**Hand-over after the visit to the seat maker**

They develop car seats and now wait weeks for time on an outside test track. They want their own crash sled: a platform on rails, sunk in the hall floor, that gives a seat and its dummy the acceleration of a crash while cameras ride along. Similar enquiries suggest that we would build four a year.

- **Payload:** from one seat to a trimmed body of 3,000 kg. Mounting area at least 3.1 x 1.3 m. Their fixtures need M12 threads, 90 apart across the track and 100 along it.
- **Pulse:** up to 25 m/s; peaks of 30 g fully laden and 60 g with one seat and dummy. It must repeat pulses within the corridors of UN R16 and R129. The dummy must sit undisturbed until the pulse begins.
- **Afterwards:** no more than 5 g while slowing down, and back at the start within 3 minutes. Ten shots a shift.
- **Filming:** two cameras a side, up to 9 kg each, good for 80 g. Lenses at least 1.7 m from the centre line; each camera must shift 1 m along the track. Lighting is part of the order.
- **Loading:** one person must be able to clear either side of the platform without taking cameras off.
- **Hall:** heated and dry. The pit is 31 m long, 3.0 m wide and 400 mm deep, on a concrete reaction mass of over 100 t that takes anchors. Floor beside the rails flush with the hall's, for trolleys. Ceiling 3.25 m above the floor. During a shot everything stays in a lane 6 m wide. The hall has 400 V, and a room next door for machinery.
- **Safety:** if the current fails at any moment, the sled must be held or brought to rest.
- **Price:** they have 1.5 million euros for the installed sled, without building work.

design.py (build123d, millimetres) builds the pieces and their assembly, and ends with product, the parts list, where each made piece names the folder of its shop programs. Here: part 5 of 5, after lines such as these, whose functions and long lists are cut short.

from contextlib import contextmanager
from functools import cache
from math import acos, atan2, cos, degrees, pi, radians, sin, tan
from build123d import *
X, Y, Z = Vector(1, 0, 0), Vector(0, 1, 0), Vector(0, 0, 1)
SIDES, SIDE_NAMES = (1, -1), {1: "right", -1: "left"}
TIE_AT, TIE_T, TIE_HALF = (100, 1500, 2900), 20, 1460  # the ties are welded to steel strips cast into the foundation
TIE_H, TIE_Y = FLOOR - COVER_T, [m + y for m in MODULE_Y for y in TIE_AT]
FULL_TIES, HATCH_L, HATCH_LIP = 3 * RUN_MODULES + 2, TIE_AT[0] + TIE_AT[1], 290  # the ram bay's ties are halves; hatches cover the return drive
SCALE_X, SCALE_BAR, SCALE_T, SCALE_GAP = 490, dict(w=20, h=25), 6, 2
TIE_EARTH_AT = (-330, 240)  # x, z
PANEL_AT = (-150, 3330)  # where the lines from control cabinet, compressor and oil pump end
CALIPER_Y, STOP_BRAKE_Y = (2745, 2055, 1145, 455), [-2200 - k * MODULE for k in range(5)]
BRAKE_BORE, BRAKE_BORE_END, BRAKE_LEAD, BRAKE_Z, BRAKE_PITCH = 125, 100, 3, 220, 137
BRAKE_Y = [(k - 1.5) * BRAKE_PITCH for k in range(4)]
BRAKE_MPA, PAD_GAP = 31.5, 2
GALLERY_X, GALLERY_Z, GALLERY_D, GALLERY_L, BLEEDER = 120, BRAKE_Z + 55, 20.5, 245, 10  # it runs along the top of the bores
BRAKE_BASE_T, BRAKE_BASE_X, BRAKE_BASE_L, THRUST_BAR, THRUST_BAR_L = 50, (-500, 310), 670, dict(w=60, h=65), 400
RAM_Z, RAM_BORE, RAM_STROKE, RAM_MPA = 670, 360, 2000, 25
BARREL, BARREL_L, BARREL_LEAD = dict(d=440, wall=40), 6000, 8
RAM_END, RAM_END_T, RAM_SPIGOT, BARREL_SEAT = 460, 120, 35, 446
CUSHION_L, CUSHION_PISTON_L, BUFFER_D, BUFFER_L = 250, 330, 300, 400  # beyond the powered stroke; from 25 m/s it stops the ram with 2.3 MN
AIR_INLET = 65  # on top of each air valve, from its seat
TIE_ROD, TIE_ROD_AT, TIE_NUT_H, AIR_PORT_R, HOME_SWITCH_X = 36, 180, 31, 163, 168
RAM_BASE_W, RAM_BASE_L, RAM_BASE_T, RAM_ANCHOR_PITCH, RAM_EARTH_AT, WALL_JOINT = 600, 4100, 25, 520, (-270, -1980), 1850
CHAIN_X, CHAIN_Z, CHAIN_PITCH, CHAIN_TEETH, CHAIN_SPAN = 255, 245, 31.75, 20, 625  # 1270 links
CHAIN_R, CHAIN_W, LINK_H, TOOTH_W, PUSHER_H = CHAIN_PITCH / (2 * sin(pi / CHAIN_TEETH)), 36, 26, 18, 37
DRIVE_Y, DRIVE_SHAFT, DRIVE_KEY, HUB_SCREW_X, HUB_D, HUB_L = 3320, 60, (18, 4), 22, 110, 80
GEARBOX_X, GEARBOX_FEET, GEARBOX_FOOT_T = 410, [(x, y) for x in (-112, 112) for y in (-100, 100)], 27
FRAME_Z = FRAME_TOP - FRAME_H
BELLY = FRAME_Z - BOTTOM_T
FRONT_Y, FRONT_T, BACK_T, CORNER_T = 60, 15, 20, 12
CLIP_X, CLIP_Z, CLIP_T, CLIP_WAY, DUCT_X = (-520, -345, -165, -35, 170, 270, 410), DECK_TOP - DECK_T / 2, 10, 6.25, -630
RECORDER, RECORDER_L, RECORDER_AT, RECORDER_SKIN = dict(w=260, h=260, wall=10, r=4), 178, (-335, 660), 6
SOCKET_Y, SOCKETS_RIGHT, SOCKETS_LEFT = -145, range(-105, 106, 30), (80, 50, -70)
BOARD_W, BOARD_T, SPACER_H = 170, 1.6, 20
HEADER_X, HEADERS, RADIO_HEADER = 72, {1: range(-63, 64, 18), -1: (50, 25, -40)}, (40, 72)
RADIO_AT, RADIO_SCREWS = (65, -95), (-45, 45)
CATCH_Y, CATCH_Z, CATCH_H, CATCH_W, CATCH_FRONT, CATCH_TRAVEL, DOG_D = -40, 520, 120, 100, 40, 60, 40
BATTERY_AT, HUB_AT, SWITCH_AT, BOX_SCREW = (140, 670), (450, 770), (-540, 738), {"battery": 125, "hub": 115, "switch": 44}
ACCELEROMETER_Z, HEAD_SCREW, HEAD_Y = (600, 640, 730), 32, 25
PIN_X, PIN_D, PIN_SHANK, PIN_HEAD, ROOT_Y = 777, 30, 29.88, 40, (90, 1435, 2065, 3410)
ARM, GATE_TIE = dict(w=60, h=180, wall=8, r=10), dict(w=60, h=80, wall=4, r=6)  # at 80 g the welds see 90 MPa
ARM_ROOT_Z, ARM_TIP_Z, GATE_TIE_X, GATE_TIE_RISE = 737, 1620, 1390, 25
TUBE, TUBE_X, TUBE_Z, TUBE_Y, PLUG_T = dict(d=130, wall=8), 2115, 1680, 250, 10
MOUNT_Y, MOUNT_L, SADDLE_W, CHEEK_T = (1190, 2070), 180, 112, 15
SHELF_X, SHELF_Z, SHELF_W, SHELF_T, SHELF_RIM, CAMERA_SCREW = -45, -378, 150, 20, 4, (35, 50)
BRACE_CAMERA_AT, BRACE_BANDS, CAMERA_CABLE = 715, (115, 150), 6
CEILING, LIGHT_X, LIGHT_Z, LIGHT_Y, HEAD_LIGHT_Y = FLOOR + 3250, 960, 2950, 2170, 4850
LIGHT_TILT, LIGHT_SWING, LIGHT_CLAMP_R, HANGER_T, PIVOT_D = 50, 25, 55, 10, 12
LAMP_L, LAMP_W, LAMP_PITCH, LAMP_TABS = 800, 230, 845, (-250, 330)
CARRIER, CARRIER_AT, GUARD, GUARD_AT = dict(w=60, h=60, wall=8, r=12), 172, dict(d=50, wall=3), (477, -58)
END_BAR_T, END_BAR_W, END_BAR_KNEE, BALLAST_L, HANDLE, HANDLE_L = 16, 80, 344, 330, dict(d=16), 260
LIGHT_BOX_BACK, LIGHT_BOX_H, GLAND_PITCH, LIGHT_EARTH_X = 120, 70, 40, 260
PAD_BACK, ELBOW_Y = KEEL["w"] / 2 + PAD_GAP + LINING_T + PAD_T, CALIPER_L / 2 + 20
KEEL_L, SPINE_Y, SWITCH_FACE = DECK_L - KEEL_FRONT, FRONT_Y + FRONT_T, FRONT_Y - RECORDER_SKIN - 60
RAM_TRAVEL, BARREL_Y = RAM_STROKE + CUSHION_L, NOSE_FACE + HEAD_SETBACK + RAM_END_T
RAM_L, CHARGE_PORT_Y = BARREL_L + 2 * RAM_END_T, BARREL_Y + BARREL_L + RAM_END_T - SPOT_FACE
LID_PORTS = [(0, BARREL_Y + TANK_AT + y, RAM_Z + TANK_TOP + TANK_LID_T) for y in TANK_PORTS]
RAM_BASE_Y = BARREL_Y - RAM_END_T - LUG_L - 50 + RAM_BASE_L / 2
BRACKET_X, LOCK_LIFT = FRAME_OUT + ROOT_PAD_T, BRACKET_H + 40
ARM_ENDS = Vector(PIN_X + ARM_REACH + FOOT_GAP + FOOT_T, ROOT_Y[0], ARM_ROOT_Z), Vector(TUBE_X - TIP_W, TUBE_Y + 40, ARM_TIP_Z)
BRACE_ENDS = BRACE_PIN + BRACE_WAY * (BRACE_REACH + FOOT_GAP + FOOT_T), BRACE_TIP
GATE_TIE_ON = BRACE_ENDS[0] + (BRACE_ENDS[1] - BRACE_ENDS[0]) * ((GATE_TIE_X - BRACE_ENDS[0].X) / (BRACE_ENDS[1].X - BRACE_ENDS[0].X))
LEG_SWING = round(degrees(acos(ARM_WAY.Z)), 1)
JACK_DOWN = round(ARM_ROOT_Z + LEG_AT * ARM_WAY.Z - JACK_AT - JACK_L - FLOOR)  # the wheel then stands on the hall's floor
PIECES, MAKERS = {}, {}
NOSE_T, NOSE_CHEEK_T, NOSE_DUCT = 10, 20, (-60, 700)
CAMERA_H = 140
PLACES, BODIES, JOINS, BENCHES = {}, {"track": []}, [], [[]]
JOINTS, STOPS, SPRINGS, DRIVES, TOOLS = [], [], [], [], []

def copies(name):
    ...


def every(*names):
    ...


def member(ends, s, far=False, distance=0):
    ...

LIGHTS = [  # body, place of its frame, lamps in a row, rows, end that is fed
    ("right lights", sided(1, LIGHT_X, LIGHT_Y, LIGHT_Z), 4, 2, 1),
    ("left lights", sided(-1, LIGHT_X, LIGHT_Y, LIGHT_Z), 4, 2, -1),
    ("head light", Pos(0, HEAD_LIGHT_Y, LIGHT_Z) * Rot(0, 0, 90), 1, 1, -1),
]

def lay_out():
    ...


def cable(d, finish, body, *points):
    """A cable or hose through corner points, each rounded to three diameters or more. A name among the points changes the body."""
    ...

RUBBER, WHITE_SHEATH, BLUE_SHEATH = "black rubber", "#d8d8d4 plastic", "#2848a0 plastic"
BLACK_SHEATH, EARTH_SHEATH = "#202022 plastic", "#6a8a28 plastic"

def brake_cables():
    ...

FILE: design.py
def bay_cables():
    (px, py), head, top = PANEL_AT, BARREL_Y - RAM_END_T, RAM_Z + AIR_PORT_R
    (_, valve, lid), (_, level, _), back, riser = *LID_PORTS, CHARGE_PORT_Y + AIR_INLET, px - 95
    runs = [  # air and current for the two valves, and the leads of level switch and home switch
        cable(14, RUBBER, "track", (px + 20, py + 150, 100), (px + 20, back + 160, 100), (px + 20, back + 160, top + 120), (0, back + 160, top + 120), (0, back, top + 120), (0, back, top + 25)),
        cable(6, BLACK_SHEATH, "track", (px - 5, py + 150, 100), (px - 5, back + 100, 100), (px - 5, back + 100, top + 70), (15, back + 100, top + 70), (15, back + 70, top), (15, CHARGE_PORT_Y + 90, top)),
        cable(14, RUBBER, "track", (riser, py + 150, 200), (riser, valve, 200), (riser, valve, lid + AIR_INLET), (-25, valve, lid + AIR_INLET)),
        cable(6, BLACK_SHEATH, "track", (riser, py + 150, 170), (riser, valve + 20, 170), (riser, valve + 20, lid + 135), (0, valve + 20, lid + 135), (0, valve + 20, lid + 90)),
        cable(5, BLACK_SHEATH, "track", (riser, py + 150, 140), (riser, level, 140), (riser, level, lid + 85), (0, level, lid + 85), (0, level, lid + 40)),
        cable(5, BLACK_SHEATH, "track", (riser, py + 150, 230), (riser, head - 18, 230), (riser, head - 18, RAM_Z), (-HOME_SWITCH_X - 13.5, head - 18, RAM_Z)),
    ]
    for d, x, y, z, end in ((14, 140, 355, 160, 180), (7, 170, 745, 130, 30)):  # under the keel to the gear motor with its brake, and to its encoder
        y += DRIVE_Y
        runs.append(cable(d, BLACK_SHEATH, "track", (px + 110, py + 110, z), (x, py + 110, z), (x, y - 100, z), (x, y, CHAIN_Z), (GEARBOX_X - end, y, CHAIN_Z)))
    (x, z), (a, b) = TIE_EARTH_AT, (RAM_EARTH_AT[0], RAM_BASE_Y + RAM_EARTH_AT[1])
    return runs + [
        cable(6, EARTH_SHEATH, "track", (px - 110, py - 80, 200), (x, py - 80, 200), (x, py - 150, z), (x, TIE_Y[FULL_TIES - 1] + TIE_T / 2 + 8, z)),
        cable(6, EARTH_SHEATH, "track", (px - 90, py + 150, 75), (px - 90, py + 200, 75), (a, b, 75), (a, b, RAM_BASE_T + 8)),
    ]


def sled_cables():
    (cx, cz), y = RECORDER_AT, FRONT_Y - RECORDER_SKIN + SOCKET_Y
    half, sensor, duct = RECORDER["w"] / 2, FRONT_Y - 24, NOSE_DUCT[0]
    hub, battery, board = FRONT_Y - 90, FRONT_Y - 75, FRONT_Y - RECORDER_SKIN - SPACER_H - BOARD_T
    onward = [  # from the right-hand sockets, bottom to top: height in the nose's duct, and the way on
        (645, (100, duct, 645), (180, -100, 665), (330, -100, 665), (420, 0, 690), (SCALE_X + 20, -10, 660), (SCALE_X + 20, -40, BELLY - 15), (SCALE_X + 20, HEAD_Y - 20, BELLY - 15)),
        (660, (0, duct + 10, 660), (0, -15, ACCELEROMETER_Z[0]), (0, sensor, ACCELEROMETER_Z[0])),
        (675, (0, duct + 10, 675), (0, -5, ACCELEROMETER_Z[1]), (0, sensor, ACCELEROMETER_Z[1])),
        (690, (BATTERY_AT[0], duct, 690), (BATTERY_AT[0], battery, 690)),
        (705, (190, duct, 705), (210, CATCH_Y, 705), (CHAIN_X - 17, CATCH_Y, 705)),
        (720, (0, duct, 720), (0, -10, ACCELEROMETER_Z[2]), (0, sensor, ACCELEROMETER_Z[2])),
        (735, (120, duct, 735), (220, -90, 735), (380, -90, HUB_AT[1] - 15), (380, hub, HUB_AT[1] - 15)),
        (750, (190, duct, 750), (210, CATCH_Y, 750), (CHAIN_X - 17, CATCH_Y, 750)),
    ]
    runs = [cable(5, WHITE_SHEATH, "sled", (cx + half + 28, y, cz + z), (cx + half + 55, y, cz + z), (-85, duct, through), *rest) for z, (through, *rest) in zip(SOCKETS_RIGHT, onward)]
    runs.append(cable(8, RUBBER, "sled", (BATTERY_AT[0] + 55, 25, 760), (HUB_AT[0] - 101, 25, 760)))
    (sx, sz), (hx, hz), clip = SWITCH_AT, HUB_AT, -3
    for z, x, port in zip(SOCKETS_LEFT, (sx + 12, sx + 12, sx), (sz, sz - 20, sz + 15)):  # power and trigger for each left-hand camera
        climb = [(x, y + 35, port)] * (abs(port - cz - z) > 50)
        runs.append(cable(5, WHITE_SHEATH, "sled", (cx - half - 28, y, cz + z), (x, y, cz + z), *climb, (x, SWITCH_FACE, port)))
    rx, ry = cx + RADIO_AT[0], FRONT_Y - RECORDER_SKIN + RADIO_AT[1]
    links = {  # Ethernet to the hub, through the clips: from the switch and from the radio
        -CLIP_WAY: [(sx - 30, SWITCH_FACE, sz + 15), (sx - 30, -50, sz + 15), (sx - 70, -50, CLIP_Z - CLIP_WAY), (sx - 50, clip, CLIP_Z - CLIP_WAY)],
        CLIP_WAY: [(rx, ry, cz + half + 22), (rx, ry, CLIP_Z + 25), (rx + 50, clip, CLIP_Z + CLIP_WAY)],
    }
    for lift, source in links.items():
        x, z = hx + 15 + 2 * lift, CLIP_Z + lift
        runs.append(cable(5, RUBBER, "sled", *source, (x, clip, z), (x, hub - 40, z), (x, hub - 40, hz + 15), (x, hub, hz + 15)))
    for s, heights in ((1, SOCKETS_RIGHT), (-1, SOCKETS_LEFT)):  # inside the recorder, from each socket to its header
        for z, pad in zip(heights, HEADERS[s]):
            runs.append(cable(3, BLUE_SHEATH, "sled", (cx + s * (half - 12), y, cz + z), (cx + s * HEADER_X, y, cz + z), (cx + s * HEADER_X, board - 45, cz + pad), (cx + s * HEADER_X, board, cz + pad)))
    runs.append(cable(3, BLUE_SHEATH, "sled", (rx, ry, cz + half), (rx, ry, cz + half - 30), (cx + RADIO_HEADER[0], ry + 20, cz + RADIO_HEADER[1]), (cx + RADIO_HEADER[0], board, cz + RADIO_HEADER[1])))
    return runs


def gate_cables(s):
    side, runs = SIDE_NAMES[s], []
    gate, lens = f"{side} gate", TUBE_Z + SHELF_Z + SHELF_T / 2 + CAMERA_H / 2
    rear, tie = TUBE_X + SHELF_X + 65, GATE_TIE_ON.Z + GATE_TIE_RISE + GATE_TIE["h"] / 2 + 4

    def on(ends, distance, across=0, lift=4):
        return member(ends, s, False, distance).from_local_coords((-s * across, ARM["h"] / 2 + lift, 0))

    def at(x, y, z):
        return s * x, y, z

    for k, shift in enumerate((-8, 0, 8)):
        if s > 0:
            source = [(HUB_AT[0] + 60 + 2 * shift, FRONT_Y - 90, HUB_AT[1]), (HUB_AT[0] + 60 + 2 * shift, -80 - shift, HUB_AT[1]), (700, -45 - shift, 805)]
        else:  # down from the switch, and up the duct
            x, duct, low = SWITCH_AT[0] - 24 - shift, DUCT_X + 7 * (k - 1), FRAME_Z - 55 + shift
            source = [(x, SWITCH_FACE, SWITCH_AT[1] - 15), (x, -50, SWITCH_AT[1] - 15), (x, -50, low), (duct, -7.5, low), (duct, -7.5, 880 + shift)]
        slack = [at(PIN_X - 10, 20 - shift, 905), gate, at(PIN_X + 70, ROOT_Y[0] - shift, 900), on(ARM_ENDS, 95, -shift, 5), on(ARM_ENDS, 850, -shift)]  # a loop over the hinge pin
        if k == 0:
            onward = [on(BRACE_ENDS, 1150, 0, 25), on(BRACE_ENDS, 1060), on(BRACE_ENDS, 840), on(BRACE_ENDS, 760, 70, 15), at(GATE_TIE_X, 1120, tie), at(GATE_TIE_X, 2450, tie), member(BRACE_ENDS, s, True, BRACE_CAMERA_AT).from_local_coords((0, ARM["h"] / 2, 0)) + Vector(0, -50, 60)]
        else:
            y, out = MOUNT_Y[k - 1], TUBE_X + 150 + 20 * k
            onward = [on(ARM_ENDS, 1200, -shift), on(BRACE_ENDS, 1480, 0, 15 + 8 * k), at(TUBE_X - 120, 640, 1680 + 8 * k), at(TUBE_X - 60, 800, 1530 + 8 * k), at(out, 980, 1470)]
            onward += [at(out, y - 200, 1450)] * (k > 1) + [f"{side} camera {k}", at(out, y, lens), at(rear, y, lens)]
        runs.append(cable(CAMERA_CABLE, RUBBER, "sled", *source, *slack, *onward))
    return runs


def light_cables(body, hung, bays, rows, fed):
    """From the ceiling box to the first lamp of each row and on from lamp to lamp, and the frame's earth wire."""
    frame, half = Plane(hung * Rot(0, LIGHT_TILT, 0)), bays * LAMP_PITCH / 2
    drop = fed * (half - LIGHT_BOX_BACK)

    def gland(k):
        return [Plane(hung).from_local_coords((k * GLAND_PITCH, drop, z)) for z in (CEILING - LIGHT_Z - LIGHT_BOX_H, 260)]

    def on(*points):
        return [frame.from_local_coords(p) for p in points]

    end, back = fed * (half + END_BAR_T / 2), CARRIER["h"] / 2 + 30
    runs = [cable(4, EARTH_SHEATH, "track", *gland(0), body, *on((LIGHT_EARTH_X, end, 120), (LIGHT_EARTH_X, end, END_BAR_W / 2 + 8)))]
    for e in SIDES[:rows]:
        x, gap = CARRIER_AT + e * 140, (LAMP_PITCH - LAMP_L) / 2
        runs.append(cable(10, RUBBER, "track", *gland(e), body, *on((x, drop, back + 80), (x, drop, back))))
        runs += [cable(10, RUBBER, body, *on((x, y - gap, back - 30), (x, y + gap, back - 30))) for y in (k * LAMP_PITCH - half for k in range(1, bays))]
    return runs


# Supplies and what hangs on them
#   400 V, 16 A, cabinet to service panel: an inverter for the gear motor (11 A), which places the pusher by the motor's encoder and creeps
#     up to the home switch, and a contactor for its brake. Track bed and ram bed each have an earth wire.
#   24 V, 20 A, from the service panel: four servo valves with their drives and pressure sensors (2 A each, one bus cable), the home and
#     level switches, and the track head, which closes the brakes' control loop.
#   24 V, 10 A, through the cabinet's two-channel stop circuit: four fail-safe valves and two air valves (1 A each). A stop, a hall door opened, or any loss
#     of current, cuts the motor, shuts each servo caliper from its own accumulator, lets the stop brakes' springs act and vents the air.
#   Oil at 31.5 MPa, service panel to each manifold, and through its check valve to accumulator, servo valve and the caliper's four
#     galleries. A line of its own eases or opens the stop brakes.
#   Air, service panel to the valve in the cap (the charge, to 25 MPa) and to that on the cushion's tank (0.2 MPa).
#   24 V, 20 A, the sled's battery with its main switch: camera hub (three right-hand cameras, 2.5 A) and recorder board (fuse 6.3 A).
#     The board feeds three left-hand cameras through their switch (2.5 A), the catch cylinder (DRV8871, 2 A), the reading head and the
#     radio, and gives 5 V to three accelerometers, which its converter reads. It triggers the hub and reads the catch's two switches:
#     the ram is charged only with the dog up. Ethernet leads from all six cameras to the hub, and from there to the radio.
def cables():
    return brake_cables() + bay_cables() + sled_cables() + gate_cables(1) + gate_cables(-1) + [run for light in LIGHTS for run in light_cables(*light)]


def show():
    """Load through the gates, aim cameras and lights, clamp, fire, stop, and fetch the sled back."""

    def both(name, value, count=1):
        return {name.format(side=side, k=k + 1): value for side in SIDE_NAMES.values() for k in range(count)}

    def servo_brakes(grip):
        return both("brake {k} {side}", grip, len(CALIPER_Y))

    def stop_brakes(grip):
        return both("stop brake {k} {side}", grip, len(STOP_BRAKE_Y))

    def fetched(to):
        return {"sled": to, "chain drive": -round(degrees((stopped - to) / CHAIN_R))}

    aim = both("{side} camera 1.slide", -400) | both("{side} camera 2.slide", 450) | both("{side} camera {k}.turn", 12, 2) | both("{side} lights", 15) | {"head light": 15}
    stopped, near = 9000, 150
    steps = [
        (both("{side} leg", LEG_SWING) | both("{side} jack", JACK_DOWN), 0.4),
        (both("{side} lock {k}", LOCK_LIFT, 3), 0.2),
        (both("{side} gate", 60), 0.6),
        (both("{side} gate", 0), 0.6),
        (both("{side} lock {k}", 0, 3), 0.2),
        (both("{side} leg", 0) | both("{side} jack", 0), 0.3),
        (aim | servo_brakes(PAD_GAP) | stop_brakes(PAD_GAP), 0.6),
        ({"ram": RAM_STROKE, "sled": RAM_STROKE} | servo_brakes(0), 0.4),
        ({"sled": stopped, "ram": RAM_TRAVEL, "cushion": CUSHION_L}, 0.8),
        ({"ram": RAM_STROKE, "cushion": 0, "catch": CATCH_TRAVEL} | stop_brakes(0), 0.3),
        (fetched(RAM_STROKE), 1),
        (fetched(near) | {"ram": near}, 0.5),
        ({"catch": 0}, 0.2),
        (fetched(0) | {"ram": 0}, 0.2),
    ]
    moves = [{"move": move, "seconds": seconds} for move, seconds in steps]
    return moves[:7] + [{"light": True, "seconds": 0.2}] + moves[7:]


if __name__ == "__main__":
    lay_out()
    assembly = Compound(children=[
        *copies("Cross tie"),  # Cross tie
        *copies("Bay tie"),  # Bay tie
        *copies("Trench beam"),  # Trench beam
        *copies("Scale bar"),  # Scale bar
        *copies("Rail beam"),  # Rail beam
        *copies("Rail seat"),  # Rail seat
        *copies("Ledge"),  # Ledge
        *copies("Edging"),  # Edging
        *copies("Pit strip"),  # Pit strip
        *copies("End web"),  # End web
        *copies("Rail chock"),  # Rail chock
        *copies("Running rail"),  # Running rail
        *copies("Rail bolt"),  # Rail bolt
        *copies("Cap screw M8x16"),  # Cap screw M8x16
        *copies("Service panel"),  # Service panel
        *copies("Track head"),  # Track head
        *copies("Cap screw M6x40"),  # Cap screw M6x40
        *copies("Brake base"),  # Brake base
        *copies("Thrust bar"),  # Thrust bar
        *copies("Caliper half"),  # Caliper half
        *copies("Brake piston"),  # Brake piston
        *copies("Brake seal"),  # Brake seal
        *copies("Pad plate"),  # Pad plate
        *copies("Brake lining"),  # Brake lining
        *copies("Cap screw M6x16"),  # Cap screw M6x16
        *copies("Pad keeper"),  # Pad keeper
        *copies("Pad spring"),  # Pad spring
        *copies("Spring seat"),  # Spring seat
        *copies("Keeper nut"),  # Keeper nut
        *copies("Hose elbow"),  # Hose elbow
        *copies("Bleed screw"),  # Bleed screw
        *copies("Cap screw M30x240"),  # Cap screw M30x240
        *copies("Cap screw M24x340"),  # Cap screw M24x340
        *copies("Servo valve"),  # Servo valve
        *copies("Cap screw M12x80"),  # Cap screw M12x80
        *copies("Accumulator"),  # Accumulator
        *copies("Fail-safe valve"),  # Fail-safe valve
        *copies("Check valve"),  # Check valve
        *copies("Stop brake"),  # Stop brake
        *copies("Stop pad"),  # Stop pad
        *copies("Ram base"),  # Ram base
        *copies("Ram wall"),  # Ram wall
        *copies("Head wall"),  # Head wall
        *copies("Ram saddle"),  # Ram saddle
        *copies("Barrel"),  # Barrel
        *copies("Tank end"),  # Tank end
        *copies("Tank side"),  # Tank side
        *copies("Tank lid"),  # Tank lid
        *copies("Cap screw M20x50"),  # Cap screw M20x50
        *copies("Ram piston"),  # Ram piston
        *copies("Ram rod"),  # Ram rod
        *copies("Screw ring"),  # Screw ring
        *copies("Cap screw M12x130"),  # Cap screw M12x130
        *copies("Lid seal"),  # Lid seal
        *copies("Piston lid"),  # Piston lid
        *copies("Flat screw M8x25"),  # Flat screw M8x25
        *copies("Wear band"),  # Wear band
        *copies("Piston seal"),  # Piston seal
        *copies("Ram buffer"),  # Ram buffer
        *copies("Cushion piston"),  # Cushion piston
        *copies("Rod band"),  # Rod band
        *copies("Rod seal"),  # Rod seal
        *copies("Ram cap"),  # Ram cap
        *copies("Stop tube"),  # Stop tube
        *copies("Barrel seal"),  # Barrel seal
        *copies("Back-up ring"),  # Back-up ring
        *copies("Ram head"),  # Ram head
        *copies("Rod bush"),  # Rod bush
        *copies("Rod wiper"),  # Rod wiper
        *copies("Bush seal"),  # Bush seal
        *copies("Cap screw M10x35"),  # Cap screw M10x35
        *copies("Tie rod"),  # Tie rod
        *copies("Tie rod nut"),  # Tie rod nut
        *copies("Ram nose"),  # Ram nose
        *copies("Flat screw M12x80"),  # Flat screw M12x80
        *copies("Home switch"),  # Home switch
        *copies("Cap screw M16x50"),  # Cap screw M16x50
        *copies("Ram shim"),  # Ram shim
        *copies("Air valve"),  # Air valve
        *copies("Level switch"),  # Level switch
        *copies("Pedestal"),  # Pedestal
        *copies("Gear motor"),  # Gear motor
        *copies("Motor shaft"),  # Motor shaft
        *copies("Drive sprocket"),  # Drive sprocket
        *copies("Set screw"),  # Set screw
        *copies("Idler foot"),  # Idler foot
        *copies("Idler post"),  # Idler post
        *copies("Idler bearing"),  # Idler bearing
        *copies("Idler sprocket"),  # Idler sprocket
        *copies("Cap screw M20x75"),  # Cap screw M20x75
        *copies("Chain guide"),  # Chain guide
        *copies("Short chain guide"),  # Short chain guide
        *copies("Return chain"),  # Return chain
        *copies("Floor plate"),  # Floor plate
        *copies("Flat screw M8x20"),  # Flat screw M8x20
        *copies("Wide cover"),  # Wide cover
        *copies("Wide hatch"),  # Wide hatch
        *copies("Narrow cover"),  # Narrow cover
        *copies("Flat screw M8x30"),  # Flat screw M8x30
        *copies("Chain hatch"),  # Chain hatch
        *copies("Side cover"),  # Side cover
        *copies("Edge cover"),  # Edge cover
        *copies("Flat screw M8x40"),  # Flat screw M8x40
        *copies("Position scale"),  # Position scale
        *copies("Bottom plate"),  # Bottom plate
        *copies("Tapped keel cheek"),  # Tapped keel cheek
        *copies("Shoe pad"),  # Shoe pad
        *copies("Spine"),  # Spine
        *copies("Side beam"),  # Side beam
        *copies("Bulkhead"),  # Bulkhead
        *copies("Front plate"),  # Front plate
        *copies("Back plate"),  # Back plate
        *copies("Thrust web"),  # Thrust web
        *copies("Deck bar"),  # Deck bar
        *copies("Corner plate"),  # Corner plate
        *copies("Nose cheek"),  # Nose cheek
        *copies("Front rib"),  # Front rib
        *copies("Root pad"),  # Root pad
        *copies("Keel"),  # Keel
        *copies("Cap screw M20x70"),  # Cap screw M20x70
        *copies("Keel dowel"),  # Keel dowel
        *copies("Thrust plate"),  # Thrust plate
        *copies("Recorder back"),  # Recorder back
        *copies("Recorder case"),  # Recorder case
        *copies("Board spacer"),  # Board spacer
        *copies("Recorder board"),  # Recorder board
        *copies("Cap screw M3x8"),  # Cap screw M3x8
        *copies("Socket"),  # Socket
        *copies("Radio"),  # Radio
        *copies("Cap screw M5x12"),  # Cap screw M5x12
        *copies("Recorder lid"),  # Recorder lid
        *copies("Cap screw M5x16"),  # Cap screw M5x16
        *copies("Battery"),  # Battery
        *copies("Camera hub"),  # Camera hub
        *copies("Camera switch"),  # Camera switch
        *copies("Cap screw M8x20"),  # Cap screw M8x20
        *copies("Accelerometer"),  # Accelerometer
        *copies("Nose plate"),  # Nose plate
        *copies("Cap screw M12x30"),  # Cap screw M12x30
        *copies("Reading head"),  # Reading head
        *copies("Catch block"),  # Catch block
        *copies("Cap screw M10x30"),  # Cap screw M10x30
        *copies("Catch cylinder"),  # Catch cylinder
        *copies("Catch rod"),  # Catch rod
        *copies("Catch dog"),  # Catch dog
        *copies("Cap screw M6x20"),  # Cap screw M6x20
        *copies("Deck"),  # Deck
        *copies("Flat screw M12x40"),  # Flat screw M12x40
        *copies("Deck dowel"),  # Deck dowel
        *copies("Deck kerb"),  # Deck kerb
        *copies("Kerb washer"),  # Kerb washer
        *copies("Cap screw M6x55"),  # Cap screw M6x55
        *copies("Cable clip"),  # Cable clip
        *copies("Cap screw M4x20"),  # Cap screw M4x20
        *copies("Cable duct"),  # Cable duct
        *copies("Shoe"),  # Shoe
        *copies("Shoe liner"),  # Shoe liner
        *copies("Shoe hook"),  # Shoe hook
        *copies("Cap screw M16x200"),  # Cap screw M16x200
        *copies("Damper base"),  # Damper base
        *copies("Damper block"),  # Damper block
        *copies("End damper"),  # End damper
        *copies("End cover"),  # End cover
        *copies("Root bracket"),  # Root bracket
        *copies("Cap screw M16x30"),  # Cap screw M16x30
        *copies("Root dowel"),  # Root dowel
        *copies("Gate buffer"),  # Gate buffer
        *copies("Gate stop"),  # Gate stop
        *copies("Gate tie"),  # Gate tie
        *copies("Brace"),  # Brace
        *copies("Tip block"),  # Tip block
        *copies("Arm"),  # Arm
        *copies("Mirrored brace"),  # Mirrored brace
        *copies("Root foot"),  # Root foot
        *copies("Leg plate"),  # Leg plate
        *copies("Leg hook"),  # Leg hook
        *copies("Right arm block"),  # Right arm block
        *copies("Gate bush"),  # Gate bush
        *copies("Lap dowel"),  # Lap dowel
        *copies("Right brace block"),  # Right brace block
        *copies("Tube dowel"),  # Tube dowel
        *copies("Camera tube"),  # Camera tube
        *copies("Tube plug"),  # Tube plug
        *copies("Clamp cap"),  # Clamp cap
        *copies("Cap screw M10x55"),  # Cap screw M10x55
        *copies("Tip plate"),  # Tip plate
        *copies("Gate pin"),  # Gate pin
        *copies("Pin lever"),  # Pin lever
        *copies("Gate leg"),  # Gate leg
        *copies("Leg pivot"),  # Leg pivot
        *copies("Cap screw M16x35"),  # Cap screw M16x35
        *copies("Gate jack"),  # Gate jack
        *copies("Jack wheel"),  # Jack wheel
        *copies("Cap screw M10x25"),  # Cap screw M10x25
        *copies("Mount saddle"),  # Mount saddle
        *copies("Mount cheek"),  # Mount cheek
        *copies("Camera shelf"),  # Camera shelf
        *copies("Cap screw M8x30"),  # Cap screw M8x30
        *copies("Camera"),  # Camera
        *copies("Cap screw M8x25"),  # Cap screw M8x25
        *copies("Arm strap"),  # Arm strap
        *copies("Tie strap"),  # Tie strap
        *copies("Brace camera"),  # Brace camera
        *copies("Band clamp"),  # Band clamp
        *copies("Left arm block"),  # Left arm block
        *copies("Left brace block"),  # Left brace block
        *copies("Post base"),  # Post base
        *copies("Post side"),  # Post side
        *copies("Post slope"),  # Post slope
        *copies("Post face"),  # Post face
        *copies("Stay head"),  # Stay head
        *copies("Stay"),  # Stay
        *copies("Stay foot"),  # Stay foot
        *copies("Belt retractor"),  # Belt retractor
        *copies("Cap screw M10x16"),  # Cap screw M10x16
        *copies("Belt loop"),  # Belt loop
        *copies("Cap screw M10x20"),  # Cap screw M10x20
        *copies("Seat adapter"),  # Seat adapter
        *copies("Seat riser"),  # Seat riser
        *copies("Riser cap"),  # Riser cap
        *copies("Net bar"),  # Net bar
        *copies("Net upright"),  # Net upright
        *copies("Net stay"),  # Net stay
        *copies("Net foot"),  # Net foot
        *copies("Catch net"),  # Catch net
        *copies("Lashing ring"),  # Lashing ring
        *copies("Cap screw M12x40"),  # Cap screw M12x40
        *copies("Seat"),  # Seat
        *copies("Seat runner"),  # Seat runner
        *copies("Cap screw M12x25"),  # Cap screw M12x25
        *copies("Hanger arm"),  # Hanger arm
        *copies("Bank hanger"),  # Bank hanger
        *copies("Ceiling plate"),  # Ceiling plate
        *copies("Light box"),  # Light box
        *copies("Long guard"),  # Long guard
        *copies("Bank rib"),  # Bank rib
        *copies("Long carrier"),  # Long carrier
        *copies("End bar"),  # End bar
        *copies("Floodlight"),  # Floodlight
        *copies("Cap screw M8x12"),  # Cap screw M8x12
        *copies("Knee plate"),  # Knee plate
        *copies("Friction washer"),  # Friction washer
        *copies("Pivot screw"),  # Pivot screw
        *copies("Hanger"),  # Hanger
        *copies("Short guard"),  # Short guard
        *copies("Short carrier"),  # Short carrier
        *copies("Lamp cheek"),  # Lamp cheek
        *copies("Lamp handle"),  # Lamp handle
    ])

    product = {
        "name": "Servo-braked catapult crash sled with camera gates",
        "yearly": 4,
        "pieces": PIECES,
        "bodies": BODIES,
        "joins": JOINS,
        "joints": JOINTS,
        "stops": STOPS,
        "springs": SPRINGS,
        "couples": [{"follows": "idler", "drive": "chain drive", "between": ["Idler sprocket-1", "Drive sprocket-1"], "belt": "Return chain-1"}],
        "drives": DRIVES,
        "tools": TOOLS,
        "cables": cables(),
        "order": BENCHES[0],
        "tolerances": {"together": [["Deck", "Deck bar"], ["Root bracket", "Root pad"]]},
        "stands": False,
        "mounted": every("Cross tie", "Bay tie", "End web", "Brake base", "Stop brake", "Ram base", "Pedestal", "Idler foot", "Damper base", "Service panel", "Ceiling plate", "Light box"),
        "carries": [{"on": ["Deck-1"], "newtons": 29400}],
        "show": show(),
        "spec": {
            "grams": 32000000,
            "loads": [
                {"in": "Barrel-1", "bar": 10 * RAM_MPA},
                {"on": "Camera-1", "newtons": 7100, "way": tuple(Y)},  # 9 kg at 80 g
            ],
            "flows": [
                {"of": "air", "bar": 10 * RAM_MPA, "in": (0, CHARGE_PORT_Y + AIR_INLET, RAM_Z + AIR_PORT_R + 20), "out": (0, BARREL_Y + BARREL_L - RAM_SPIGOT + 5, RAM_Z + AIR_PORT_R), "bore": 10},
                {"of": "oil", "bar": 10 * BRAKE_MPA, "in": (GALLERY_X, CALIPER_Y[0] + ELBOW_Y, BRAKE_BASE_T + GALLERY_Z - 25), "out": (BRAKE_BORE_END + 6, CALIPER_Y[0] + BRAKE_Y[2], BRAKE_BASE_T + GALLERY_Z), "bore": 10},
            ],
        },
    }
